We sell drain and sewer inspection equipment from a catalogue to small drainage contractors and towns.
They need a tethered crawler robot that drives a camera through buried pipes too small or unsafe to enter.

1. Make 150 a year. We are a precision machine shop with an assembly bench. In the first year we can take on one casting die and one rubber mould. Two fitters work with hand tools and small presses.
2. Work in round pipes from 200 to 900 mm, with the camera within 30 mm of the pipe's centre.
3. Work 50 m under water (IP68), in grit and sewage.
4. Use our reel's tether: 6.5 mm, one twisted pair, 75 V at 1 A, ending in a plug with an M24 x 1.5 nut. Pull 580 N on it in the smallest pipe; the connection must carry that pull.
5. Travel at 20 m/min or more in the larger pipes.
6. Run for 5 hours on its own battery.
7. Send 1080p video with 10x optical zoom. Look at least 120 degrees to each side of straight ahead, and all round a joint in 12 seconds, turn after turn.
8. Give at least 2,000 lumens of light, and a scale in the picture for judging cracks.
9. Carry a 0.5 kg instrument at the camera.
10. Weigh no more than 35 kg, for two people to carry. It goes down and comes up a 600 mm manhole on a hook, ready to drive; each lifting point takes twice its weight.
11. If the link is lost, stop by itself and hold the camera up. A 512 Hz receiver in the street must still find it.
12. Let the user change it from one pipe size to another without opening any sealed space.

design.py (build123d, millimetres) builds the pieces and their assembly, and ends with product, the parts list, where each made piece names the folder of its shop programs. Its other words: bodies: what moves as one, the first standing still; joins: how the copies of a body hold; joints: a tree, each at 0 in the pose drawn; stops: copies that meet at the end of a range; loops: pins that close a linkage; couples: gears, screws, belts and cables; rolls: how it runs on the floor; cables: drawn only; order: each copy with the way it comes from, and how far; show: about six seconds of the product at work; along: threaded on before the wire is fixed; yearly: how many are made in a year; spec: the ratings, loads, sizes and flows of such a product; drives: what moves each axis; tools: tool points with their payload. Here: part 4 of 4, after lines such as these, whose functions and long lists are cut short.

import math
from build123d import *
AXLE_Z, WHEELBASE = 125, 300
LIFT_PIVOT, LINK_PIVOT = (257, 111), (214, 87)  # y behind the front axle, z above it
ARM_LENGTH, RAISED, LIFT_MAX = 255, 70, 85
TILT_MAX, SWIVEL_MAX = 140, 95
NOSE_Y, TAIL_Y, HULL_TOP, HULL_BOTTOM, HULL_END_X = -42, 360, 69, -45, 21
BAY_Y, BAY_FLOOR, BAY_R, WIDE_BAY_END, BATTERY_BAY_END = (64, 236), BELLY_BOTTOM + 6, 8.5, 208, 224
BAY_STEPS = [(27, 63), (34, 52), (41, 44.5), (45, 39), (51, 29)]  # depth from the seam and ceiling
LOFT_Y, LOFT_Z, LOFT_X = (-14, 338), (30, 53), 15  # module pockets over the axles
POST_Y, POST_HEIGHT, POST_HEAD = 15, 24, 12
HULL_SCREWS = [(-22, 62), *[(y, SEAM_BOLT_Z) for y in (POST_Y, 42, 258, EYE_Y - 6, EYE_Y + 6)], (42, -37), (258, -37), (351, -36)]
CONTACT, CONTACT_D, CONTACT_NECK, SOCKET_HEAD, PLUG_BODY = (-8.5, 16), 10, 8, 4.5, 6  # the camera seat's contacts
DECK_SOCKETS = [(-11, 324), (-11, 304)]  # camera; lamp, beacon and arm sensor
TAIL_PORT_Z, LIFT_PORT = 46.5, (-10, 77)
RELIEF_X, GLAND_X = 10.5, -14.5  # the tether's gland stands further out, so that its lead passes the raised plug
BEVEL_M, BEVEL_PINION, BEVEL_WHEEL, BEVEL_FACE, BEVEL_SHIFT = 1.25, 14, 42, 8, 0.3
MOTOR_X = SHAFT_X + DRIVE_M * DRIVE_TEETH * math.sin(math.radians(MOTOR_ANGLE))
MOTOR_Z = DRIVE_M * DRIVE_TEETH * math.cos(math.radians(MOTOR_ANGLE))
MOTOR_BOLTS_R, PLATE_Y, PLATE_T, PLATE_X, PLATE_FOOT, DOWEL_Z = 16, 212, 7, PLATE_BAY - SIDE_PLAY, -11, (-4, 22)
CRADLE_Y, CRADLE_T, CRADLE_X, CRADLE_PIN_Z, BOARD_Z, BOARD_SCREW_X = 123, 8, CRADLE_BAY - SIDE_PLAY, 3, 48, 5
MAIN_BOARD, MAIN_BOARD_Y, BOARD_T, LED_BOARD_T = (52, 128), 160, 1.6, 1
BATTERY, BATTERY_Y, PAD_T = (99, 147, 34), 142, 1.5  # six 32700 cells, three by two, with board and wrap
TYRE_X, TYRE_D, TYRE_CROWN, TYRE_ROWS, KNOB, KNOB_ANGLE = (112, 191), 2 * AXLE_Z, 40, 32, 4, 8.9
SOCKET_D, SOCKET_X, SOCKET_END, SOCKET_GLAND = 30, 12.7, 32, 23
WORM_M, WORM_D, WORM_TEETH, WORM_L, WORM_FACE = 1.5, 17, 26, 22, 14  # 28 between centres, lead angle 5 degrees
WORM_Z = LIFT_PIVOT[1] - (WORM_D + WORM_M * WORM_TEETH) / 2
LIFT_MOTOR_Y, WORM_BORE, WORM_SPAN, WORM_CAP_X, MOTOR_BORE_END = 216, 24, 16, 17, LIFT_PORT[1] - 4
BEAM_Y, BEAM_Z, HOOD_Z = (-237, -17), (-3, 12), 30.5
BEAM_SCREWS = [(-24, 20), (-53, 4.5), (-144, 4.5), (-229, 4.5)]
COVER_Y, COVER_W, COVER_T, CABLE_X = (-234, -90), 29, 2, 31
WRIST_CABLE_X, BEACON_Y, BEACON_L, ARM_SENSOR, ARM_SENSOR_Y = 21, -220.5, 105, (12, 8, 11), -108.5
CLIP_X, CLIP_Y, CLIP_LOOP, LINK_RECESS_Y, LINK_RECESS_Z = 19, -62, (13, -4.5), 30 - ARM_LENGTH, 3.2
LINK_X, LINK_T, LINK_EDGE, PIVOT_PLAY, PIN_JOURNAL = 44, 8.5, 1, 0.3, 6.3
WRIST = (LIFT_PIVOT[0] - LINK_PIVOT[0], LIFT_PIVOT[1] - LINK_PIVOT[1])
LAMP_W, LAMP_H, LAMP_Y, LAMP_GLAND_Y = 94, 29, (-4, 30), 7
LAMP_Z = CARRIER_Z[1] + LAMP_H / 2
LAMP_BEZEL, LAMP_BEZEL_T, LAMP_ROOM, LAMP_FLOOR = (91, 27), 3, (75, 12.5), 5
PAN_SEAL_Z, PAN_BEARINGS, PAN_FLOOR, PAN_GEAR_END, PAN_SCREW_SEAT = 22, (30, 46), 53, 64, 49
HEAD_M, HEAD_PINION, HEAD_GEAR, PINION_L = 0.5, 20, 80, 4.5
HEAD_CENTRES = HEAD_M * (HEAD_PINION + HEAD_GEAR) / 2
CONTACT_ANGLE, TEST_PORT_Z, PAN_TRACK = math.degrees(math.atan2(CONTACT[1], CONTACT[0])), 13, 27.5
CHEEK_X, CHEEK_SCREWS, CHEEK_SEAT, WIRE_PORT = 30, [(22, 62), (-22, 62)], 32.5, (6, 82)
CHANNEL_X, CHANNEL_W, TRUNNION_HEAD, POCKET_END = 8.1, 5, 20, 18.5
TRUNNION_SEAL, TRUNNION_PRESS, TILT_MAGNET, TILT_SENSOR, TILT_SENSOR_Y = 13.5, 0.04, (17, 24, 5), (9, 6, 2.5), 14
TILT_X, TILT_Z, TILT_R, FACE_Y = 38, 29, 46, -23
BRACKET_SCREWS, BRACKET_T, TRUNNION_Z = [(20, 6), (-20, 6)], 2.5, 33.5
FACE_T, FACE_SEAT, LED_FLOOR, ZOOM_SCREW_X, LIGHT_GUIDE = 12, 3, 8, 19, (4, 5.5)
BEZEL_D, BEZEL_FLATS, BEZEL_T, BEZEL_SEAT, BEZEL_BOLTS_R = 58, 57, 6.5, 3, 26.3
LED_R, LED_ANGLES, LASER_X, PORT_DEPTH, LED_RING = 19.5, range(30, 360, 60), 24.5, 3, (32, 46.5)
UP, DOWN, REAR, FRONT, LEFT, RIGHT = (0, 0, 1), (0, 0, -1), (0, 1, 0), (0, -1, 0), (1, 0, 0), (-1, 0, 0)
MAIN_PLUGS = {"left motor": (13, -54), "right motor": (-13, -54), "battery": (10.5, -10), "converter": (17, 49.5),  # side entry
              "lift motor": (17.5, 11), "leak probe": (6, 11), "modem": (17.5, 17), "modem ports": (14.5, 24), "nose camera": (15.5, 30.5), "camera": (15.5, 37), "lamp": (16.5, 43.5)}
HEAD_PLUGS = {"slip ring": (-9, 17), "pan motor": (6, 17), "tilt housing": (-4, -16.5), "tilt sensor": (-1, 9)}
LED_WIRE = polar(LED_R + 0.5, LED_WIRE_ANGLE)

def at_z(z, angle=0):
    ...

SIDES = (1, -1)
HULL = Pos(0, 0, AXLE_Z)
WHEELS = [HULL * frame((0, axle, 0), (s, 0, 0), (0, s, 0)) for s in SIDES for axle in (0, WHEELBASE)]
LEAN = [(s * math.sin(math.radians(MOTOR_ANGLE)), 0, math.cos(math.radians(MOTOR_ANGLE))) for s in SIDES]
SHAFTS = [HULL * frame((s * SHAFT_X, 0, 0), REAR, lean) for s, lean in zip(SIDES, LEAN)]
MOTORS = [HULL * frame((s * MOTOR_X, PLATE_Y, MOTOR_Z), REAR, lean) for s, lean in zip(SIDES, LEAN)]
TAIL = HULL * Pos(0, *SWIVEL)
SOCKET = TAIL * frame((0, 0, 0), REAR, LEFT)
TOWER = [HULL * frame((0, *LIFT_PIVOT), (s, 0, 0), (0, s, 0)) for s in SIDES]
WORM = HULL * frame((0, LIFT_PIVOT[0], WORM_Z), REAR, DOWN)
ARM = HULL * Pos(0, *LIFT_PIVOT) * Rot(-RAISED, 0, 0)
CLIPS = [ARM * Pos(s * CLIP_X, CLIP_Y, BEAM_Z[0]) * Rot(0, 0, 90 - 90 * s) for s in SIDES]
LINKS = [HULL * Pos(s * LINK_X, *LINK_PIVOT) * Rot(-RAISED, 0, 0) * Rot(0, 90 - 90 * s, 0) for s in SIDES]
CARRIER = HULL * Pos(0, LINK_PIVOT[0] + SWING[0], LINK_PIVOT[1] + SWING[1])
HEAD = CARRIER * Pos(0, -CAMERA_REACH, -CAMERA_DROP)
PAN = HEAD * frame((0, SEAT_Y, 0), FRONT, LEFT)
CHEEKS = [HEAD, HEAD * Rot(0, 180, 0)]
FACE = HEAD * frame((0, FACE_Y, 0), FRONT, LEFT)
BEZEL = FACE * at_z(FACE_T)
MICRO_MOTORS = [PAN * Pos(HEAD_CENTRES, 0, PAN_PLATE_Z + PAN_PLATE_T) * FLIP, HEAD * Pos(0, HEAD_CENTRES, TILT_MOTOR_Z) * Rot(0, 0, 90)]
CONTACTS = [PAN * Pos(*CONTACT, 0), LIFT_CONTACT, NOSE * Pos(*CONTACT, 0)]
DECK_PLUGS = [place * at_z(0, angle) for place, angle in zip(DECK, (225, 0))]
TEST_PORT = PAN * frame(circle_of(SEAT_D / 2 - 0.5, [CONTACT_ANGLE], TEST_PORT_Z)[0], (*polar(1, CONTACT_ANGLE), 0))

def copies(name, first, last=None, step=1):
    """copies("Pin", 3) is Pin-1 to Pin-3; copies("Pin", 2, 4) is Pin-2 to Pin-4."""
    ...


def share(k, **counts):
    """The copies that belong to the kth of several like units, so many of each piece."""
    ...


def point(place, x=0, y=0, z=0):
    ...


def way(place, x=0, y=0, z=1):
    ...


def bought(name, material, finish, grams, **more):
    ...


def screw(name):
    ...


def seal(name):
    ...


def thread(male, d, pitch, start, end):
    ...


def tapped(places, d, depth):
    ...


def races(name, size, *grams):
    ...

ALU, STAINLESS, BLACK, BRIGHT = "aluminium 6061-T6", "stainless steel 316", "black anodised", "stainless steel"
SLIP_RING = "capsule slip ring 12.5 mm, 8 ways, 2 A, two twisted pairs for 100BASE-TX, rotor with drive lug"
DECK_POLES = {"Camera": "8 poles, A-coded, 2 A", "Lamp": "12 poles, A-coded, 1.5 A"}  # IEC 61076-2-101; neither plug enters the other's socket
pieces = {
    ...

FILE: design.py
    "Slip ring": bought(SLIP_RING, "plastic", "black plastic", 8), "Slip ring rotor": bought(SLIP_RING, "plastic", "black plastic", 1),
    "Zoom block": bought("network camera zoom block 1080p 10x with H.264 encoder, video and zoom control on 100BASE-TX, 5 V 3 W", "plastic", "black plastic", 80, threads=tapped([(s * ZOOM_SCREW_X, 0, 0) for s in SIDES], 2, 5)),
    "Laser": bought("red laser module 4 x 8, 650 nm, 3 V 0.06 W", "brass", "brass", 1),
    "Lens window": bought("sapphire window 30 x 2.5", "glass", "clear", 7), "LED window": bought("glass window 6 x 1.5", "glass", "clear", 0.1),
    "Light guide": bought("polished glass light guide rod 4 x 5.5", "glass", "clear", 0.2),
    "Laser window": bought("red filter glass 6 x 1.5", "glass", "#e0101c plastic", 0.1),
    "Tether plug": bought("tether plug, 2 poles, M24 x 1.5, epoxy terminated, 725 kg", STAINLESS, BRIGHT, 110, threads=[thread(False, 24, 1.5, (0, 0, SOCKET_END + 2), (0, 0, SOCKET_END + 12))]),
    "Gland": bought("cable gland M8 x 1, IP68, cable 3 to 5 mm", STAINLESS, BRIGHT, 6, threads=[thread(True, 8, 1, (0, 0, 0), (0, 0, -4.5))]),
    "Relief valve": bought("pressure relief valve and vacuum test port M8 x 1, opens outward at 0.3 bar, seals 10 bar", STAINLESS, BRIGHT, 7, threads=[thread(True, 8, 1, (0, 0, 0), (0, 0, -6))]),
    "Contact socket": bought("potted push-in socket 10 mm, 8 poles, 2 A, keyed, IP68 unmated, with leads", "plastic", "black plastic", 2),
    "Carrier socket": bought("flanged push-in socket 10 mm, rear mounting, 8 poles, 2 A, keyed, IP68 unmated, moulded on its cable", "plastic", "black plastic", 4),
    "Contact plug": bought("potted push-in plug 10 mm, 8 poles, 2 A, keyed, IP68 unmated, with leads", "plastic", "black plastic", 2),
    **{f"{name} socket": bought(f"potted bulkhead socket M12 x 1, {poles}, IP68, with O-ring and leads", STAINLESS, BRIGHT, 12,
                                threads=[thread(True, 12, 1, (0, 0, 0), (0, 0, -7)), thread(True, 12, 1, (0, 0, 3), (0, 0, 11))]) for name, poles in DECK_POLES.items()},
    **{f"{name} plug": bought(f"moulded angled plug M12 x 1, {poles}, IP68", "plastic", "black plastic", 14, threads=[thread(False, 12, 1, (0, 0, 4), (0, 0, 11))]) for name, poles in DECK_POLES.items()},
    "Cable clip": bought("P-clip for 7 mm, M3", "PA6", "black plastic", 0.4),
    "Needle bearing": bought("drawn cup needle bearing HK0810, 8 x 12 x 10", "bearing steel 100Cr6", "steel", 3),
    "Pivot bush": bought("polymer plain bush 8 x 10 x 6", "acetal (POM)", "black plastic", 0.3), "Link bush": bought("polymer plain bush 10 x 12 x 8", "acetal (POM)", "black plastic", 0.4),
    "Socket insert": bought("sealed contact insert 16 mm, 2 poles, keyed", "plastic", "black plastic", 3),
    "Thrust washer": bought("hardened shim ring DIN 988 8 x 14 x 1", "spring steel", "steel", 0.8), "Worm shim": bought("shim ring DIN 988 17 x 24, 0.3 to 0.7 as measured", "spring steel", "steel", 0.9),
    "Sleeve screw seal": bought("bonded seal washer 4.1 x 7 x 1 with NBR lip", STAINLESS, BRIGHT, 0.2),
    "Wire port sleeve": bought("silicone grommet sleeve 6.5 x 7.5 x 9", "silicone", "black rubber", 0.1), "LED wire sleeve": bought("silicone grommet sleeve 5 x 6.5 x 7.5", "silicone", "black rubber", 0.1),
    "Cradle pin": screw("ISO2338 4x10"), "Seat pin": screw("ISO2338 4x10"), "Stop pin": screw("ISO2338 3x6"),
    "Rotor circlip": bought("shaft circlip DIN 471 12 x 1", "spring steel", "blackened steel", 0.5),
    "Plate spacer": bought("spacer sleeve 2.7 x 5 x 15", ALU, "aluminium", 0.6), "Board spacer": bought("spacer sleeve 2.7 x 5 x 6", "PA6", "white plastic", 0.1),
    "Link washer": bought("large washer ISO 7093 M6", STAINLESS, BRIGHT, 2.8),
    **{name: bought("spring pin ISO 8752 2.5 x 12", "spring steel", "blackened steel", 0.3) for name in ("Pinion pin", "Gear pin")},
    "Stub circlip": bought("shaft circlip DIN 471 17 x 1", "stainless spring steel 301", BRIGHT, 0.8),
    "Pan circlip": bought("shaft circlip DIN 471 20 x 1.2", "stainless spring steel 301", BRIGHT, 1.3),
    "Plate dowel": {"bought": "ISO2338 4x12"}, "Cheek dowel": screw("ISO2338 3x8"),
    **races("Shaft bearing", "BEARING 688"), **races("Rotor bearing", "BEARING 6801"), **races("Stub bearing", "stainless sealed ball bearing 61903, 17 x 30 x 7", 7, 11),
    **races("Hub bearing", "stainless sealed ball bearing 61815, 75 x 95 x 10", 55, 90), **races("Worm bearing", "angular contact ball bearing 7901, 25 degrees, 12 x 24 x 6", 4, 7),
    **races("Lift bearing", "BEARING 6802"), **races("Pan bearing", "BEARING 6805"), **races("Tilt bearing", "miniature ball bearing MR128, 8 x 12 x 2.5", 0.3, 0.5),
    "Seam seal": seal("O-ring 302 x 1.5, stuck in its groove with silicone grease"), "Lamp seal": seal("O-ring 55 x 1, laid in its groove"), "Face seal": seal("O-ring 63 x 1, laid in its groove"),
    "Barrier seal": seal("O-ring 77 x 1.5, stuck in its groove with silicone grease"), "Lift port seal": seal("O-ring 12 x 1.5"), "Contact seal": seal("O-ring 12 x 1"), "Worm cap seal": seal("O-ring 21 x 1.5"), "Tower cap seal": seal("O-ring 40 x 1.5"),
    "Barrel seal": seal("O-ring 67 x 1.5"), "Wire port seal": seal("O-ring 9.5 x 1"), "Lens seal": seal("O-ring 24.5 x 2"), "Plug seal": seal("O-ring 13 x 1.5"),
    "Window seal": seal("O-ring 25 x 1.5"), "Cheek cover seal": seal("O-ring 74 x 1.5, laid in its groove"), "Trunnion seal": seal("O-ring 13.5 x 1"),
    "Lift seal": seal("rotary shaft seal 15 x 26 x 7, pressure type 10 bar, nbr"), "Pan seal": seal("rotary shaft seal 28 x 40 x 7, pressure type 10 bar, nbr"), "Tilt seal": seal("rotary shaft seal 10 x 14 x 3, pressure type 10 bar, nbr"),
    **{name: screw(size) for name, size in {
        "Hull screw": "ISO4762 M4x25", "Clamp screw": "ISO4762 M3x8", "Board screw": "ISO4762 M3x8", "Drive motor screw": "ISO10642 M4x14",
        "Bevel screw": "ISO4762 M4x8", "Barrier screw": "ISO10642 M4x12", "Adapter screw": "ISO4762 M6x14", "Rim screw": "ISO4762 M5x12",
        "Inner wheel screw": "ISO4762 M6x20", "Outer wheel screw": "ISO4762 M6x14", "Tail screw": "ISO4762 M5x20", "Base screw": "ISO4762 M4x14", "Lift motor screw": "ISO4762 M2x6",
        "Sleeve screw": "ISO4762 M4x12", "Test screw": "ISO4026 M8x6", "Worm cap screw": "ISO4762 M4x10", "Tower cap screw": "ISO10642 M2.5x8", "Arm screw": "ISO7380 M4x12",
        "Clip screw": "ISO7380 M3x6", "Hood screw": "ISO7380 M3x6", "Link recess screw": "ISO7380 M3x5",
        "Shaft screw": "ISO7380 M5x16", "Cover screw": "ISO10642 M2.5x8", "Link screw": "ISO7380 M6x12", "Carrier screw": "ISO10642 M3x16", "Lamp screw": "ISO4762 M4x16",
        "Lamp bezel screw": "ISO10642 M2x10", "Head board screw": "ISO4762 M2.5x30", "Head motor screw": "ISO4762 M1.6x3", "Barrel screw": "ISO4762 M3x25",
        "Cheek screw": "ISO4762 M4x12", "Cheek cover screw": "ISO10642 M3x8", "Tip screw": "ISO4762 M2.5x6", "Bracket screw": "ISO10642 M3x8", "Face screw": "ISO4762 M2.5x10",
        "Socket screw": "ISO4762 M3x10", "Zoom screw": "ISO10642 M2x12", "Bezel screw": "ISO4762 M2x8"}.items()},
}

CORNERS, HANDS = ("left front", "left rear", "right front", "right rear"), ("left", "right")
bodies = {
    "hull": ["Hull left-1"],
    **{f"{corner} wheel": share(k, Wheel_hub=1, Tread=1, Outer_yoke=1, Outer_magnet_ring=1, Hub_bearing_outer=1, Stub_bearing_outer=1, Hub_seal=1, Hub_cap=1, Wheel_adapter=1, Adapter_screw=4,
                                Rim_half=4, Rim_screw=8, Tyre=2, Wheel_spacer=1, Inner_wheel_screw=4, Outer_wheel_screw=4,
                                Inner_rotor=1, Inner_magnet_ring=1, Rotor_bearing_outer=2, Bevel_wheel=1, Bevel_screw=3) for k, corner in enumerate(CORNERS)},
    **{f"{hand} shaft": share(k, Drive_shaft=1, Drive_gear=1, Gear_pin=1, Shaft_bearing_inner=1, Bevel_pinion=2, Pinion_pin=2) for k, hand in enumerate(HANDS)},
    **{f"{hand} motor": share(k, Drive_motor_shaft=1) + share(k + 2, Drive_gear=1, Gear_pin=1) for k, hand in enumerate(HANDS)},
    "swivel": ["Tether socket-1", "Socket insert-1", "Tether plug-1", "Plug seal-1", "Gland-2", *copies("Pivot pin", 5, 6)],
    "worm": share(0, Worm=1, Lift_motor_shaft=1, Worm_bearing_inner=2),
    "arm": share(0, Worm_wheel=1, Lift_shaft=1, Lift_clutch=1, Lift_bearing_inner=2, Arm_flange=2, Arm_side_left=1, Arm_side_right=1, Arm_screw=16, Shaft_screw=2, Arm_beam=1, Beacon=1,
                 Arm_sensor=1, Beacon_cover=1, Cover_screw=8, Pivot_bush=2, Cable_clip=2, Clip_screw=2, Hood_screw=2),
    **{f"{hand} link": share(k, Link=1, Link_bush=1, Link_recess_screw=1) + share(k + 2, Pivot_bush=1) for k, hand in enumerate(HANDS)},
    "carrier": share(0, Carrier_block=1, Carrier_plate=1, Carrier_screw=6, Seat_pin=1, Pivot_pin=4, Lamp_housing=1, Lamp_screw=2, Lamp_board=1, Lamp_seal=1, Lamp_window=1, Lamp_bezel=1,
                     Lamp_bezel_screw=10, Pan_spindle=1, Pan_bearing_inner=2, Pan_gear=1, Pan_clutch=1, Pan_circlip=1, Slip_ring=1,
                     Pan_wear_sleeve=1, Test_screw=1, Carrier_socket=1, Socket_screw=2, Contact_plug=1, Contact_seal=1) + share(1, Camera_clamp=2, Clamp_screw=4) + ["Gland-3", "Contact seal-3"],
    "fork": share(0, Pan_hub=1, Pan_seal=1, Pan_bearing_outer=2, Slip_ring_rotor=1, Pan_plate=1, Plate_spacer=3, Board_spacer=3, Head_board=1, Head_board_screw=3, Head_motor=1,
                  Head_motor_screw=2, Fork_body=1, Barrel_seal=1, Barrel_screw=4, Fork_cheek=2, Wire_port_seal=2, Cheek_screw=4, Wire_port_sleeve=2, Cheek_cover=2, Cheek_cover_screw=6,
                  Cheek_tip=2, Tip_screw=4, Gear_trunnion=1, Wire_trunnion=1, Tilt_bearing_inner=2, Tilt_gear=1, Tilt_clutch=1, Tilt_wave_washer=1, Cheek_dowel=4,
                  Cheek_cover_seal=2, Trunnion_seal=2, Tilt_sensor=1),
    "pan pinion": share(0, Head_motor_shaft=1, Head_pinion=1),
    "camera": share(0, Tilt_housing=1, Stop_pin=2, Tilt_bearing_outer=2, Tilt_seal=2, Tilt_bracket=1, Bracket_screw=2, Face_seal=1, Face_plate=1, Face_screw=4, Zoom_block=1, Zoom_screw=2, Laser=2,
                    LED_board=1, LED_wire_sleeve=1, Lens_window=1, Lens_seal=1, Bezel_gasket=1, Bezel=1, Bezel_screw=8, LED_window=6, Light_guide=6, Window_seal=1,
                    Laser_window=2, Tilt_magnet=1) + share(1, Head_motor=1, Head_motor_screw=2),
    "tilt pinion": share(1, Head_motor_shaft=1, Head_pinion=1),
}


def pairs(first, second, how):
    return [[a, b, how] for a, b in zip(first, second * len(first) if len(second) == 1 else second)]


def twice(names):
    return [name for name in names for _ in range(2)]


# Threads get medium threadlocker, and the test screw thread sealant. The lamp's bezel screws go in dry with a nylon patch, since threadlocker crazes acrylic.
# The worm housing is filled with synthetic worm gear grease, and each wheel hub with waterproof grease, which leaves no air for the water to press on.
# Bevel, spur and head gears and the tolerance rings are greased. The boards are conformally coated.
joins = [
    # Pad, battery, modules and probe are stuck on with double-sided tape, and peel off; glue
    *pairs(["Battery pad-1", "Tether modem-1", "Tether converter-1", "Leak probe-1"], ["Hull right-1"], "glue"), ["Battery-1", "Battery pad-1", "glue"],
    # The m6 dowels and the rings on the h6 shafts are transition fits that carry no thrust; press
    *pairs(copies("Plate dowel", 4), ["Motor plate-1"], "press"), *pairs(copies("Shaft bearing inner", 2), copies("Drive shaft", 2), "press"),
    *pairs(copies("Shaft bearing outer", 2), ["Motor plate-1"], "press"),
    # The needle cups are pressed in with retaining compound; glue
    *pairs(copies("Needle bearing", 10), (["Front block-1"] * 3 + copies("Bearing block", 2)) * 2, "glue"),
    # Locating and stop pins are m6 dowels in blind H7 holes; press
    *pairs(copies("Cradle pin", 2), ["Motor cradle-1"], "press"), *pairs(copies("Seat pin", 2), ["Carrier plate-1", "Hull left-1"], "press"),
    *pairs(copies("Stop pin", 2), ["Tilt housing-1"], "press"),
    *pairs(copies("Pinion pin", 4), twice(copies("Drive shaft", 2)), "press"), *pairs(copies("Gear pin", 4), copies("Drive shaft", 2) + copies("Drive motor shaft", 2), "press"),
    *pairs(copies("Inner magnet ring", 4), copies("Inner rotor", 4), "glue"), *pairs(copies("Rotor bearing outer", 8), twice(copies("Inner rotor", 4)), "press"),
    *pairs(copies("Outer magnet ring", 4), copies("Outer yoke", 4), "glue"), *pairs(copies("Outer yoke", 4), copies("Wheel hub", 4), "glue"),
    *pairs(copies("Tread", 4), copies("Wheel hub", 4), "overmould"), *pairs(copies("Hub bearing outer", 4), copies("Wheel hub", 4), "press"),
    *[join for name in ("Stub bearing outer", "Hub seal", "Hub cap") for join in pairs(copies(name, 4), copies("Wheel hub", 4), "press")],
    *pairs(copies("Hub wear sleeve", 4), copies("Barrier", 4), "glue"), ["Tilt sensor-1", "Fork cheek-1", "glue"], ["Tilt magnet-1", "Tilt housing-1", "glue"],
    *pairs(copies("Pivot bush", 6), ["Arm side left-1", "Arm side right-1"] + copies("Link", 2) + ["Tail fork-1"] * 2, "press"), *pairs(copies("Link bush", 2), copies("Link", 2), "press"),
    ["Worm bearing inner-2", "Worm-1", "press"], *pairs(copies("Lift bearing outer", 2), copies("Tower cap", 2), "press"),
    *pairs(copies("Lift seal", 2), copies("Tower cap", 2), "press"), *pairs(["Beacon-1", "Arm sensor-1"], ["Arm beam-1"], "glue"), ["Lamp board-1", "Lamp housing-1", "glue"],
    *pairs(["Pan seal-1", *copies("Pan bearing outer", 2)], ["Pan hub-1"], "press"), ["Slip ring-1", "Pan spindle-1", "glue"],
    *pairs(copies("Head pinion", 2), copies("Head motor shaft", 2), "glue"), *pairs(["Gear trunnion-1", "Wire trunnion-1"], copies("Fork cheek", 2), "press"),
    *pairs(copies("Tilt bearing outer", 2) + copies("Tilt seal", 2), ["Tilt housing-1"], "press"),
    # Each axis of arm and head takes its torque through a tolerance ring, which slips before teeth or motor are overloaded
    *[[f"{axis} clutch-1", part, "press"] for axis, parts in (("Lift", ("Lift shaft-1", "Worm wheel-1")), ("Pan", ("Pan spindle-1", "Pan gear-1")), ("Tilt", ("Gear trunnion-1", "Tilt gear-1"))) for part in parts],
    *pairs(copies("Cheek dowel", 4), ["Fork body-1"], "press"), ["Pan wear sleeve-1", "Pan spindle-1", "glue"], *pairs(copies("Light guide", 6), copies("LED window", 6), "glue"),
    *pairs(copies("Contact socket", 2), ["Hull right-1"], "glue"), *pairs(copies("Contact plug", 2), ["Pan spindle-1", "Arm base-1"], "glue"),
    *pairs(["LED board-1", *copies("Laser", 2)], ["Face plate-1"], "glue"), *pairs(copies("LED window", 6) + copies("Laser window", 2), ["Bezel-1"], "glue"),
    ["Socket insert-1", "Tether socket-1", "glue"], *pairs(copies("Wire port sleeve", 2), ["Fork body-1"], "press"), ["LED wire sleeve-1", "Face plate-1", "press"],
]


def hinge(name, on, moves, place, axis, **more):
    return {"name": name, "type": "hinge", "on": on, "moves": moves, "at": point(place), "axis": list(axis), **more}


LIFT_RANGE = [-RAISED, LIFT_MAX - RAISED]
joints = [
    *[hinge(f"{corner} wheel", "hull", f"{corner} wheel", place * at_z(TYRE_X[0]), LEFT) for corner, place in zip(CORNERS, WHEELS)],
    *[hinge(f"{hand} shaft", "hull", f"{hand} shaft", place * at_z(PLATE_Y), REAR) for hand, place in zip(HANDS, SHAFTS)],
    *[hinge(f"{hand} motor", "hull", f"{hand} motor", place, REAR) for hand, place in zip(HANDS, MOTORS)],
    hinge("swivel", "hull", "swivel", TAIL, LEFT, range=[0, SWIVEL_MAX], holds_by="load"),  # it swings freely with the tether's pull
    hinge("lift", "hull", "arm", ARM, RIGHT, range=LIFT_RANGE), hinge("worm", "hull", "worm", WORM, REAR),
    hinge("wrist", "arm", "carrier", CARRIER * Pos(0, *WRIST), RIGHT),
    *[hinge(f"{hand} link", "hull", f"{hand} link", place, RIGHT) for hand, place in zip(HANDS, LINKS)],
    hinge("pan", "carrier", "fork", PAN * at_z(PAN_BEARINGS[1]), FRONT), hinge("pan motor", "fork", "pan pinion", MICRO_MOTORS[0], FRONT),
    hinge("tilt", "fork", "camera", HEAD, UP, range=[-TILT_MAX, TILT_MAX]), hinge("tilt motor", "camera", "tilt pinion", MICRO_MOTORS[1], UP),
]
BEVEL_RATIO, HEAD_RATIO = BEVEL_WHEEL / BEVEL_PINION, HEAD_GEAR / HEAD_PINION
couples = [
    *[couple for k, (hand, s) in enumerate(zip(HANDS, SIDES)) for couple in (
        {"follows": f"{hand} shaft", "drive": f"{hand} front wheel", "ratio": -s * BEVEL_RATIO, "between": [f"Bevel pinion-{2 * k + 1}", f"Bevel wheel-{2 * k + 1}"]},
        {"follows": f"{hand} rear wheel", "drive": f"{hand} shaft", "ratio": -s / BEVEL_RATIO, "between": [f"Bevel wheel-{2 * k + 2}", f"Bevel pinion-{2 * k + 2}"]},
        {"follows": f"{hand} motor", "drive": f"{hand} shaft", "ratio": -1, "between": [f"Drive gear-{k + 3}", f"Drive gear-{k + 1}"]})],
    {"follows": "worm", "drive": "lift", "ratio": WORM_TEETH, "between": ["Worm-1", "Worm wheel-1"], "unit": True},
    {"follows": "pan motor", "drive": "pan", "ratio": HEAD_RATIO, "between": ["Head pinion-1", "Pan gear-1"]},
    {"follows": "tilt motor", "drive": "tilt", "ratio": HEAD_RATIO, "between": ["Head pinion-2", "Tilt gear-1"]},
]


def put(names, direction=None, travel=30):
    step = {"put": [names] if isinstance(names, str) else names}
    return {**step, "from": list(direction), "travel": travel} if direction else step


def group(name, *steps):
    return {"group": name, "steps": list(steps)}


def bearing(name, k):
    return [f"{name} inner-{k}", f"{name} outer-{k}"]


def stretched(name):
    """A seal or circlip that is opened to go over its seat."""
    return {"put": [name], "in_place": "opened"}


def wheel_end_steps(k):
    n, out, back = k + 1, way(WHEELS[k]), way(WHEELS[k], z=-1)
    return [
        group(f"rotor {n}", put(f"Inner rotor-{n}"), put(f"Inner magnet ring-{n}", out), put(bearing("Rotor bearing", 2 * n - 1), back), put(bearing("Rotor bearing", 2 * n), out),
              put(f"Bevel wheel-{n}", back), put(share(k, Bevel_screw=3), out, 45)),
        group(f"barrier {n}", put(f"Barrier-{n}"), put(f"Rotor spindle-{n}", back, 60), put(f"@rotor {n}", back, 50), stretched(f"Rotor circlip-{n}")),
        put(f"Barrier seal-{n}", out, 15), put(f"@barrier {n}", out, 40), put(share(k, Barrier_screw=4), out, 65), put(f"Hub wear sleeve-{n}", out, 60),
        group(f"hub {n}", put(f"Wheel hub-{n}"), put(f"Tread-{n}", back), put(f"Outer yoke-{n}", back, 40), put(f"Outer magnet ring-{n}", back, 40), put(bearing("Hub bearing", n), back),
              put(f"Hub seal-{n}", back), put(bearing("Stub bearing", n), out)),
        put(f"@hub {n}", out, 60), stretched(f"Stub circlip-{n}"), put(f"Hub cap-{n}", out, 15)]


def tyre_steps(k):
    n, out = k + 1, way(WHEELS[k])
    wheel = lambda j: group(f"wheel {j + 1}", put(f"Rim half-{2 * j + 1}"), put(f"Tyre-{j + 1}", out, 80), put(f"Rim half-{2 * j + 2}", out, 50), put(share(j, Rim_screw=4), out, 50))
    return [put(f"Wheel adapter-{n}", out), put(share(k, Adapter_screw=4), out, 50), wheel(2 * k), put(f"@wheel {2 * k + 1}", out, 80), put(f"Wheel spacer-{n}", out, 50),
            {"put": share(k, Inner_wheel_screw=4), "from": out, "travel": 90}, wheel(2 * k + 1), put(f"@wheel {2 * k + 2}", out, 80), put(share(k, Outer_wheel_screw=4), out, 50)]


def both(name, count=1, first=0, travel=30):
    """A step for the left side and one for the right."""
    return [put(copies(name, first + k * count + 1, first + k * count + count), side, travel) for k, side in enumerate((LEFT, RIGHT))]


def above_and_below(name, count=1, travel=20):
    return [put(copies(name, k * count + 1, k * count + count), side, travel) for k, side in enumerate((UP, DOWN))]


UNDER_ARM = way(ARM, z=-1)
order = [
    group("drive unit", put("Motor plate-1"), *both("Plate dowel", 2, travel=15), *[put(bearing("Shaft bearing", k), FRONT) for k in (1, 2)], put(copies("Drive shaft", 2), FRONT, 160),
          *[step for k in (1, 2) for step in (put(f"Drive gear-{k}", REAR, 150), put(f"Gear pin-{k}", LEAN[k - 1], 20))],
          put(copies("Drive motor", 2) + copies("Drive motor shaft", 2), FRONT, 40), put(copies("Drive motor screw", 8), REAR, 25),
          *[step for k in (1, 2) for step in (put(f"Drive gear-{k + 2}", REAR), put(f"Gear pin-{k + 2}", LEAN[k - 1], 20))],
          put("Motor cradle-1", FRONT, 100), *both("Cradle pin", travel=15), put("Main board-1", UP), put(copies("Board screw", 4), UP),
          group("front block", put("Front block-1"), *[put(copies("Needle bearing", k, k + 5, 5), FRONT, 35) for k in (3, 2, 1)]),
          *[group(f"block {k}", put(f"Bearing block-{k}"), put(copies("Needle bearing", k + 3, k + 8, 5), FRONT, 15)) for k in (1, 2)], put("@block 1", REAR, 115),
          put(copies("Bevel pinion", 2, 4, 2), REAR, 45), *[put(f"Pinion pin-{2 * k}", LEAN[k - 1], 20) for k in (1, 2)],
          put(copies("Thrust washer", 2, 4, 2), REAR), put("@block 2", REAR), put("@front block", FRONT, 60), put(copies("Thrust washer", 1, 3, 2), FRONT),
          put(copies("Bevel pinion", 1, 3, 2), FRONT), *[put(f"Pinion pin-{2 * k - 1}", LEAN[k - 1], 20) for k in (1, 2)]),
    # Sockets and tether gland go into the right half first; with all leads plugged into the main board from the open side, the left half closes it
    put("Hull right-1"), put("Contact socket-2", FRONT), put(["Contact socket-1", "Camera socket-1", "Lamp socket-1"], UP), put("Gland-1", REAR),
    group("battery", put("Battery-1"), put("Battery pad-1", DOWN)), put("@battery", LEFT, 110),
    put(["Tether modem-1", "Tether converter-1", "Leak probe-1"], LEFT, 40), put("@drive unit", LEFT, 110), put(["Seam seal-1", "Lifting post-1", "Lifting eye-1"], LEFT, 15),
    put("Hull left-1", LEFT, 70), put(copies("Hull screw", len(HULL_SCREWS)), LEFT, 60), put("Relief valve-1", REAR),
    *[step for k in range(4) for step in wheel_end_steps(k)],
    put("Seat pin-2", FRONT), group("nose cap", put("Nose cap-1"), put("Contact seal-2", REAR, 10)), put("@nose cap", FRONT), put(copies("Camera clamp", 2), FRONT), put(copies("Clamp screw", 4), FRONT),
    group("tail", put("Tail fork-1"), *both("Pivot bush", first=4, travel=15), put("Tether socket-1", REAR, 40), *both("Pivot pin", first=4), put("Gland-2", RIGHT), put("Socket insert-1", REAR)),
    put("@tail", REAR), put(copies("Tail screw", 4), REAR, 40),

    group("worm", put("Worm-1"), put(bearing("Worm bearing", 2), REAR)),
    group("lift drive", put(["Lift motor-1", "Lift motor shaft-1"]), put("Motor sleeve-1", REAR), put(copies("Lift motor screw", 3), REAR)),
    group("lift shaft", put("Lift shaft-1"), put("Lift clutch-1", LEFT, 50), put("Worm wheel-1", LEFT, 50)),
    *[group(f"tower cap {k}", put(f"Tower cap-{k}"), put(bearing("Lift bearing", k), way(TOWER[k - 1], z=-1), 15), put(f"Lift seal-{k}", way(TOWER[k - 1]), 15), stretched(f"Tower cap seal-{k}")) for k in (1, 2)],
    group("worm cap", put("Worm cap-1"), stretched("Worm cap seal-1")),
    # The wheel goes in ahead of the worm, which then screws in through its throat
    group("arm base", put("Arm base-1"), put("@lift drive", REAR, 205), put("Contact plug-2", DOWN), put("Sleeve screw seal-1", LEFT), put("Sleeve screw-1", LEFT), put(bearing("Worm bearing", 1), REAR, 60),
          put("@lift shaft", LEFT, 70), put("@tower cap 1", LEFT, 35), put("@tower cap 2", RIGHT, 35), *both("Tower cap screw", 4),
          put("@worm", REAR, 70), put("Worm shim-1", REAR), put("@worm cap", REAR), put(copies("Worm cap screw", 2), REAR),
          *both("Arm flange"), *both("Link stud"), put("Lift port seal-1", DOWN, 10)),
    put("@arm base", UP, 50), put(copies("Base screw", 4), UP, 40),
    group("arm beam", put("Arm beam-1"), put(["Beacon-1", "Arm sensor-1"], UNDER_ARM), put("Beacon cover-1", UNDER_ARM), put(copies("Cover screw", 8), UNDER_ARM),
          put(copies("Cable clip", 2), UNDER_ARM), put(copies("Clip screw", 2), UNDER_ARM), put(copies("Hood screw", 2), way(ARM))),
    *[group(f"arm side {k}", put(f"Arm side {hand}-1"), put(f"Pivot bush-{k}", LEFT, 15)) for k, hand in enumerate(HANDS, 1)],
    put("@arm side 1", LEFT), put("@arm beam", way(ARM, 0, -1, 0), 40), put("@arm side 2", RIGHT), *both("Arm screw", 8), *both("Shaft screw"),
    group("lamp", put("Lamp housing-1"), put("Gland-3", DOWN), put(["Lamp board-1", "Lamp seal-1"], FRONT), put("Lamp window-1", FRONT), put("Lamp bezel-1", FRONT), put(copies("Lamp bezel screw", 10), FRONT)),
    # The camera's cable comes with plug and socket on it, and passes no closed hole
    group("carrier socket", put("Carrier socket-1"), put("Contact seal-3", FRONT, 15)),
    group("carrier", put("Carrier block-1"), put("Carrier plate-1", FRONT), put(copies("Carrier screw", 6), FRONT), put("Seat pin-1", FRONT), put("@lamp", UP), put(copies("Lamp screw", 2), DOWN, 50),
          put("@carrier socket", REAR, 80), put(copies("Socket screw", 2), REAR, 80)),
    put("@carrier", FRONT, 50), *both("Pivot pin"),
    *[group(f"link {k}", put(f"Link-{k}"), put([f"Link bush-{k}", f"Pivot bush-{k + 2}", f"Link recess screw-{k}"], side, 15)) for k, side in ((1, LEFT), (2, RIGHT))],
    put("@link 1", LEFT), put("@link 2", RIGHT), *both("Pivot pin", first=2), *both("Link washer"), *both("Link screw"),

    group("pan hub", put("Pan hub-1"), put(bearing("Pan bearing", 1), REAR), put("Pan seal-1", REAR), put(bearing("Pan bearing", 2), FRONT), stretched("Barrel seal-1")),
    group("pan motor", put("Pan plate-1"), put(["Head motor-1", "Head motor shaft-1"], FRONT), put(copies("Head motor screw", 2), REAR), put("Head pinion-1", REAR)),
    group("tilt motor", put("Tilt bracket-1"), put(["Head motor-2", "Head motor shaft-2"], DOWN), put(copies("Head motor screw", 3, 4), UP), put("Head pinion-2", UP)),
    group("tilt gear", put("Tilt gear-1"), put("Tilt clutch-1", UP, 10)),
    group("tilt housing", put("Tilt housing-1"), put(bearing("Tilt bearing", 1), UP), put(bearing("Tilt bearing", 2), DOWN), put("Tilt wave washer-1", UP), *above_and_below("Tilt seal"), *above_and_below("Stop pin"),
          put("Tilt magnet-1", UP), put("@tilt motor", FRONT, 65), put(copies("Bracket screw", 2), FRONT, 55), {"put": ["@tilt gear"], "path": [[0, 0, -1], [0, -50, 0]]}),
    *[group(f"cheek {k}", put(f"Fork cheek-{k}"), put(f"Trunnion seal-{k}", side), put(pin, side), put(f"Cheek tip-{k}", side), put(copies("Tip screw", 2 * k - 1, 2 * k), side))
      for k, pin, side in ((1, "Gear trunnion-1", UP), (2, "Wire trunnion-1", DOWN))],
    group("bezel", put("Bezel-1"), put(copies("LED window", 6) + copies("Laser window", 2), FRONT), put(copies("Light guide", 6), REAR), put("Lens seal-1", REAR), put("Lens window-1", REAR)),
    group("face", put("Face plate-1"), put("LED wire sleeve-1", REAR), put(["Zoom block-1", *copies("Laser", 2)], REAR), put(copies("Zoom screw", 2), FRONT), put(["LED board-1", "Bezel gasket-1", "Window seal-1"], FRONT),
          put("@bezel", FRONT), put(copies("Bezel screw", 8), FRONT)),
    group("fork", put("Fork body-1"), *above_and_below("Cheek dowel", 2), *above_and_below("Wire port seal"), *above_and_below("Wire port sleeve"), put("@tilt housing", FRONT), put("@cheek 1", UP), put("@cheek 2", DOWN), *above_and_below("Cheek screw", 2),
          put("Tilt sensor-1", UP), *above_and_below("Cheek cover seal"), *above_and_below("Cheek cover"), *above_and_below("Cheek cover screw", 3), put("Face seal-1", FRONT, 50), put("@face", FRONT, 80), put(copies("Face screw", 4), FRONT, 45)),
    group("head", put("Pan spindle-1"), put(["Contact plug-1", "Contact seal-1"], REAR), put("Test screw-1", way(TEST_PORT)), put("Pan wear sleeve-1", FRONT, 50),
          put("@pan hub", FRONT, 50), put("Pan clutch-1", FRONT), put("Pan gear-1", FRONT), stretched("Pan circlip-1"),
          put(["Slip ring-1", "Slip ring rotor-1"], FRONT, 40), put(copies("Plate spacer", 3), FRONT), put("@pan motor", FRONT), put(copies("Board spacer", 3), FRONT), put("Head board-1", FRONT, 40),
          put(copies("Head board screw", 3), FRONT, 60), put("@fork", FRONT, 50), put(copies("Barrel screw", 4), REAR, 30)),
    put("@head", FRONT, 40), {"put": ["Camera clamp-3"], "path": [[0, -1, 0], [0, 0, 30]]}, {"put": ["Camera clamp-4"], "path": [[0, -1, 0], [0, 0, -30]]}, put(copies("Clamp screw", 5, 8), FRONT, 12),
    put(["Camera plug-1", "Lamp plug-1"], UP),
    *[step for k in range(4) for step in tyre_steps(k)], group("plug", put("Tether plug-1"), stretched("Plug seal-1")), put("@plug", REAR),
]


def cable(d, finish, *stations):
    """A station is a body, a place, a point in it and the cable's direction there."""
    return {"d": d, "finish": finish, "through": [[body, point(place, *at), way(place, *heading)] for body, place, at, heading in stations]}


def on(body, place, *points):
    return [(body, place, at, heading) for at, heading in points]


def in_hull(*points):
    return on("hull", HULL, *points)


def side_plug(name, aside=0):
    """A lead's end at the mouth of a side-entry plug of the main board."""
    x, y = MAIN_PLUGS[name]
    facing = math.copysign(1, y)
    return (x + aside, MAIN_BOARD_Y + y + 9 * facing, BOARD_Z + BOARD_T + 3.5), (0, -facing, 0)


def top_plug(name, heading, aside=0):
    """A flat lead runs under the deck and bends down into a top-entry plug, which stands 8 high; the modem's stands 7.3."""
    (x, y), high = MAIN_PLUGS[name], 7.3 if name == "modem" else 8
    return ((x + aside, MAIN_BOARD_Y + y - 4.5 * heading[1], LEAD_Z), heading), ((x + aside, MAIN_BOARD_Y + y, BOARD_Z + BOARD_T + high), DOWN)


def from_deck(k, name, loft_x, aside):
    u, v = DECK_SOCKETS[k]
    return in_hull(((u, v, HULL_TOP - 7), DOWN), ((u, v, 53), DOWN), ((u, v - 8, 45), FRONT), ((loft_x, 244, 48), FRONT), ((MAIN_PLUGS[name][0] + aside, 218, LEAD_Z), FRONT), *top_plug(name, FRONT, aside))


def from_the_front(name, aside):
    """Each of these leads has a lane of its own over the plugs before it."""
    return ((MAIN_PLUGS[name][0] + aside, MAIN_BOARD_Y - 10, LEAD_Z), REAR), *top_plug(name, REAR, aside)


def to_the_arm(k, x, aside=0):
    return [*on("hull", DECK_PLUGS[k], ((18, aside, 22), LEFT)), *in_hull(((x, 282, 88), (0, -4, -1)), ((x, LIFT_PIVOT[0], 84), FRONT))]

def in_clip(k, aside=0):
    return on("arm", CLIPS[k], ((CLIP_LOOP[0] + aside, 0, CLIP_LOOP[1]), (0, -SIDES[k], 0)))


def under_the_arm(s):
    """From the beam's grip through its channel, and in a loop over the wrist's axis: the way is shortest with the arm folded, so no stroke pulls on it."""
    return [*on("arm", ARM, *[((s * CABLE_X, BEAM_SCREWS[2][0] + y, BEAM_Z[0] + 2), FRONT) for y in (20, -12)], *[((s * WRIST_CABLE_X, y, 4), FRONT) for y in (BEAM_Y[0] + 28, BEAM_Y[0])]),
            *on("carrier", CARRIER, ((s * 13, WRIST[0] - 6, WRIST[1] + 4), (-s, -4, 0)))]


# Rails. Tether: 75 V 1 A from the powered reel, through the tail gland to the converter; its pair also carries the modem's signal.
#   Battery: 19.2 V 6 Ah, charged at 21.6 V 2.5 A by the converter; 15 A fuse and main switch on the main board.
#   Main board: 5 V 1.5 A for the modem and 3.3 V for processor, inertial unit, encoders and leak probe. Head board: 5 V 1.5 A and 3.3 V.
#   Each feed that leaves the hull has a self-resetting fuse of its own: camera 1.1 A, lamp 1.1 A, beacon 0.2 A, arm sensor 0.05 A.
# Wheel motors: 2.3 A rated, 5.6 A limit, an H-bridge each on the main board, two plug pins a pole; the leads also carry the encoders.
# Lift motor: 1.1 A rated, held to 0.6 A by the third H-bridge, which also reports the current; eight cores through the contacts under the arm base, two of them for the brake.
#   The brake is fed only while the arm moves, and holds it without power. On the main board the lead's plug has nine ways, one of them blank, so that it fits no camera port.
# Lamp: 0.67 A from a constant-current step-down driver on the main board. Beacon: 0.05 A DC for its oscillator. Arm sensor: 3.3 V, read by a converter on the main board.
#   They share seven of the second deck socket's twelve poles: one cable runs up the arm to the lamp, and one to the arm sensor and on to the beacon.
# Camera: 19.2 V 1 A, two Ethernet pairs for video and zoom, and a serial pair for the head board; eight poles at the deck socket and the carrier's seat,
#   or at the nose seat, each on its own port of the modem, then through the slip ring. The head board has the H-bridges for pan and tilt (0.4 A each),
#   a constant-current step-down driver for the LED ring (0.67 A at 10 V), the lasers' switch, and a humidity sensor that reports a leak.
#   Fourteen loose AWG 30 cores, 0.76 each and 3.3 as a bundle, run through the lower cheek and trunnion, and get their plug's housing after; the tilt sensor's four run through the upper cheek.
# Each angle is read behind its clutch: the arm's by its inclinometer against the hull's inertial unit, the tilt by the sensor over the housing's magnet, the pan by the head board's
#   inertial unit. The motors' encoders only hold the speed, and a bridge stops when its encoder runs on while the angle stands. No axis needs a run against a stop.
# On and stop: the main switch is closed only while the handset holds a voltage on the pair, so its stop button or a cut tether drops the drives and all rails.
#   The beacon alone hangs on a latch ahead of that switch, and sends on until the processor clears it. Hauled back, the raised arm folds on its clutch.
#   A lost link, a leak or low volts stop the bridges.
BLACK_PU, WIRES, LEAD_Z = "black rubber", "red plastic", BAY_STEPS[0][1] - 0.9
cables = [
    cable(6.5, "yellow plastic", *on("swivel", SOCKET, ((0, 0, SOCKET_END + 38), UP)), *in_hull(((0, 560, -45), (0, 1, -1)), ((0, 680, 3.3 - AXLE_Z), REAR), ((0, 720, 3.3 - AXLE_Z), REAR))),
    cable(3, BLACK_PU, *on("swivel", SOCKET, ((4, 0, SOCKET_END - 4.5), (-1, 0, -1)), ((-8, 0, SOCKET_GLAND), RIGHT), ((-SOCKET_X - 10, 0, SOCKET_GLAND), RIGHT)),
          *in_hull(((-50, 405, 41), (-1, 2, 4)), ((-40, 405, 62), (2, -1, 1)), ((-20, 385, 51), (1, -3, -2)), *[((GLAND_X, TAIL_Y + y, TAIL_PORT_Z), FRONT) for y in (10, -5)],
                   ((GLAND_X + 1.5, LOFT_Y[1], TAIL_PORT_Z), (1, -6, 0)), ((-3, 320, 37), (1, -3, -1)), ((0, 300, 35), FRONT))),
    cable(3, WIRES, *in_hull(((0, 244, 35), FRONT), ((8.5, 232, 44), (0.8, -0.7, 0.85)), side_plug("converter"))),
    *[cable(1.2, "blue plastic", *in_hull(((x, 47, 35), REAR), ((x, 70, 50), (0, 1, 0.8)), ((x + 1, 100, LEAD_Z), REAR), *from_the_front(name, aside))) for name, x, aside in (("modem", -5.5, -2), ("modem ports", -3.5, 4))],
    *[cable(2.4, colour, *in_hull(((x, 78, BAY_FLOOR + PAD_T + BATTERY[2]), UP), ((x, 76, 40), UP), ((x + 3, 94, 58.5), REAR), ((MAIN_PLUGS["battery"][0] + 3 * x, 118, 58.5), REAR), side_plug("battery", 3 * x)))
      for x, colour in ((-1.3, WIRES), (1.3, BLACK_PU))],
    cable(1.2, WIRES, *in_hull(((-36, PLATE_Y + 11, BAY_FLOOR + 4), UP), ((-41, 226, 0), UP), ((-40, 227, 32), UP), ((-29, 228, 48), (2, 0, 3)), ((-22, 220, LEAD_Z), FRONT), ((-8, 190, LEAD_Z), FRONT),
          *top_plug("leak probe", FRONT))),
    *[cable(3.5, BLACK_PU, *in_hull(((s * MOTOR_X, PLATE_Y - 131, MOTOR_Z + 6), FRONT), ((s * 20, 69, 42), UP), ((s * 18, 81, 53.1), REAR), side_plug(f"{hand} motor", 4 * s))) for hand, s in zip(HANDS, SIDES)],
    cable(2.5, BLACK_PU, *in_hull(((-4, LIFT_MOTOR_Y - 125, WORM_Z + 2), FRONT), ((-5, LIFT_PORT[1] + 10, WORM_Z + 2), (-1, -3, 0)), ((LIFT_PORT[0] + 1, LIFT_PORT[1], HULL_TOP + PLUG_BODY), DOWN))),
    cable(1.2, BLACK_PU, *in_hull(((*LIFT_PORT, HULL_TOP - 10), DOWN), ((LIFT_PORT[0], 90, 55), REAR), ((-8, 104, LEAD_Z), REAR), *from_the_front("lift motor", -4.5))),
    cable(1.2, BLACK_PU, *on("hull", CONTACTS[2], ((0, 0, -10), DOWN), ((0, 0, -26), DOWN)), *in_hull(((-4, 0, 46), REAR), ((6, 64, 50), REAR), ((12, 100, LEAD_Z), REAR), *from_the_front("nose camera", 6))),
    cable(1.2, BLACK_PU, *from_deck(0, "camera", 8, 3.5)), cable(1.2, BLACK_PU, *from_deck(1, "lamp", -3, -3.5)),
    cable(4, BLACK_PU, *to_the_arm(0, -CABLE_X - 1), *in_clip(1), *under_the_arm(-1), *on("carrier", CONTACTS[0], ((0, 0, -14), UP))),
    cable(3, BLACK_PU, *to_the_arm(1, CABLE_X + 3, 1.6), *in_clip(0, 1.6), *under_the_arm(1), *on("carrier", CARRIER, ((4, LAMP_GLAND_Y + 9.5, 12), (-1, -2.5, 0)), ((0, LAMP_GLAND_Y, 22), UP),
          ((0, LAMP_GLAND_Y, LAMP_Z - 4), UP), ((0, LAMP_Y[0] + LAMP_FLOOR, LAMP_Z + 4), (0, -1, 1)))),
    cable(3, BLACK_PU, *to_the_arm(1, CABLE_X - 1, -1.6), *in_clip(0, -1.6), *on("arm", ARM, ((17, -79.5, 2), (-2, -3, 0.3)), ((6, -96, 3), (-2, -3, 0)), ((2, ARM_SENSOR_Y + ARM_SENSOR[1] / 2, 3), (-1, -4, 0)))),
    *[cable(1.2, colour, *on("arm", ARM, ((x, ARM_SENSOR_Y - ARM_SENSOR[1] / 2, 3), FRONT), ((x, BEACON_Y + BEACON_L, 3), FRONT))) for x, colour in ((-1.5, WIRES), (1.5, BLACK_PU))],
    cable(2.5, WIRES, *on("carrier", PAN * at_z(0, CONTACT_ANGLE), ((18.5, 0, PLUG_BODY), UP), ((10, 0, TEST_PORT_Z + 0.5), RIGHT), ((0, 0, 23), UP), ((0, 0, 41), UP))),
    cable(2.5, WIRES, *on("fork", PAN, ((0, 0, 71), UP), ((0, 0, 80), UP), ((-4.5, 8.5, 88), (-1, 2, 0)), ((*HEAD_PLUGS["slip ring"], 81), DOWN))),
    cable(2, WIRES, *on("fork", PAN, ((HEAD_CENTRES - 3.8, 0, 99), RIGHT), ((9, 11, 93), (-1, 1, -1)), ((*HEAD_PLUGS["pan motor"], 81), DOWN))),
    cable(3.3, WIRES, *on("fork", PAN, ((*HEAD_PLUGS["tilt housing"], 81), UP)), *on("fork", CHEEKS[1], ((WIRE_PORT[0], WIRE_PORT[1] + 0.5, 27), UP), ((CHANNEL_X, WIRE_PORT[1] - 10, 37.5), FRONT),
          ((CHANNEL_X, 22, 37.5), FRONT), ((4, 8.5, 37.7), (-1, -2, 0)), ((-0.3, -0.8, 27.8), DOWN), ((0, 0, 22.3), DOWN)), *on("camera", HEAD, ((0, 0, -16), UP))),
    cable(1.5, WIRES, *on("fork", PAN, ((*HEAD_PLUGS["tilt sensor"], 81), UP)), *on("fork", HEAD, ((*WIRE_PORT, 22), UP), ((*WIRE_PORT, 31), UP), ((CHANNEL_X, WIRE_PORT[1] - 7, 36), FRONT), ((CHANNEL_X, 21, 35), FRONT),
          ((TILT_SENSOR[0] / 2, TILT_SENSOR_Y, TRUNNION_Z + TILT_SENSOR[2] / 2), (-3, -2, 0)))),
    cable(1.2, WIRES, *on("camera", HEAD, ((2, 2, -19), (1, 1, 0)), ((11, 19, -19), REAR), ((3.8, HEAD_CENTRES, -18.5), RIGHT))),
    cable(1.2, WIRES, *on("camera", HEAD, ((-2, -2, -19), (-1, -1, 0))), *on("camera", FACE, ((*LED_WIRE, -6), UP), ((*LED_WIRE, LED_FLOOR), UP))),
    *[cable(1, WIRES, *on("camera", HEAD, ((s * 21, -5, 0), (s, -1, 0)), ((s * LASER_X, FACE_Y + 6, 0), FRONT), ((s * LASER_X, FACE_Y, 0), FRONT))) for s in SIDES],
]

product = {
    "name": "Pipe inspection crawler",
    "yearly": 150,
    "pieces": pieces, "bodies": bodies, "joins": joins, "joints": joints, "couples": couples, "cables": cables, "order": order,
    "loops": [{"between": [f"{hand} link", "carrier"], "at": point(CARRIER, s * LINK_X), "axis": list(LEFT)} for hand, s in zip(HANDS, SIDES)],
    "stops": [{"joint": "swivel", "at": at, "between": ["Tether socket-1", "Tail fork-1"]} for at in (0, SWIVEL_MAX)],
    "rolls": {"along": list(FRONT), "wheels": [[f"{corner} wheel", *share(k, Tyre=2)] for k, corner in enumerate(CORNERS)]},
    # A side's two wheels: 2.7 N m x 3 x 0.93, and 18 N m at the 5.6 A limit; 88 rpm / 3 on 19.2 V. Head: 0.14 N m x 4 x 0.9, up to the clutch's 0.8; 25 rpm / 4 on 5 V.
    # Lift: 1.36 N m at the 0.6 A limit x 26 x 0.45 to 0.62 for the greased worm = 16 to 22 N m, over the folded arm's 11.5 and under the clutch's 25, which only a blow on the arm reaches.
    "drives": [*[{"joint": f"{hand} front wheel", "by": [f"Drive motor-{k + 1}", f"Drive motor shaft-{k + 1}"], "rated": 7.5, "peak": 18, "speed": 176} for k, hand in enumerate(HANDS)],
               {"joint": "lift", "by": ["Lift motor-1", "Lift motor shaft-1"], "rated": 16, "peak": 22, "speed": 8, "brake": True},
               *[{"joint": axis, "by": [f"Head motor-{k}", f"Head motor shaft-{k}"], "rated": 0.5, "peak": 0.8, "speed": 37} for k, axis in ((1, "pan"), (2, "tilt"))]],
    "tools": [{"on": "Bezel-1", "at": point(BEZEL, z=BEZEL_T), "payload_kg": 0.5}],
    "show": [{"move": {"lift": -RAISED}, "seconds": 1.2}, {"light": True, "seconds": 0.2}, {"move": {"roll": 400}, "seconds": 1.4}, {"move": {"lift": 10}, "seconds": 1.2},
             {"move": {"tilt": 90}, "seconds": 0.7}, {"move": {"pan": 360}, "seconds": 1.6}, {"move": {"tilt": 0, "lift": 0}, "seconds": 0.7}],
    "spec": {"grams": 29300, "size": [459, None, None], "volts": 19.2, "ip": 68, "run_hours": 5,
             # Each lifting point takes the crawler's weight twice over, the way that it hangs there
             "loads": [{"on": "Tether socket-1", "newtons": 580, "way": list(REAR)}, {"on": "Lifting post-1", "newtons": 660, "way": list(UP)},
                       {"on": "Lifting post-1", "newtons": 660, "way": [0, -0.95, 0.3], "at": point(HULL, 0, POST_Y, HULL_TOP + POST_HEIGHT - 4)},
                       {"on": "Lifting eye-1", "newtons": 660, "way": [0, 0.9, 0.4]}]},
}
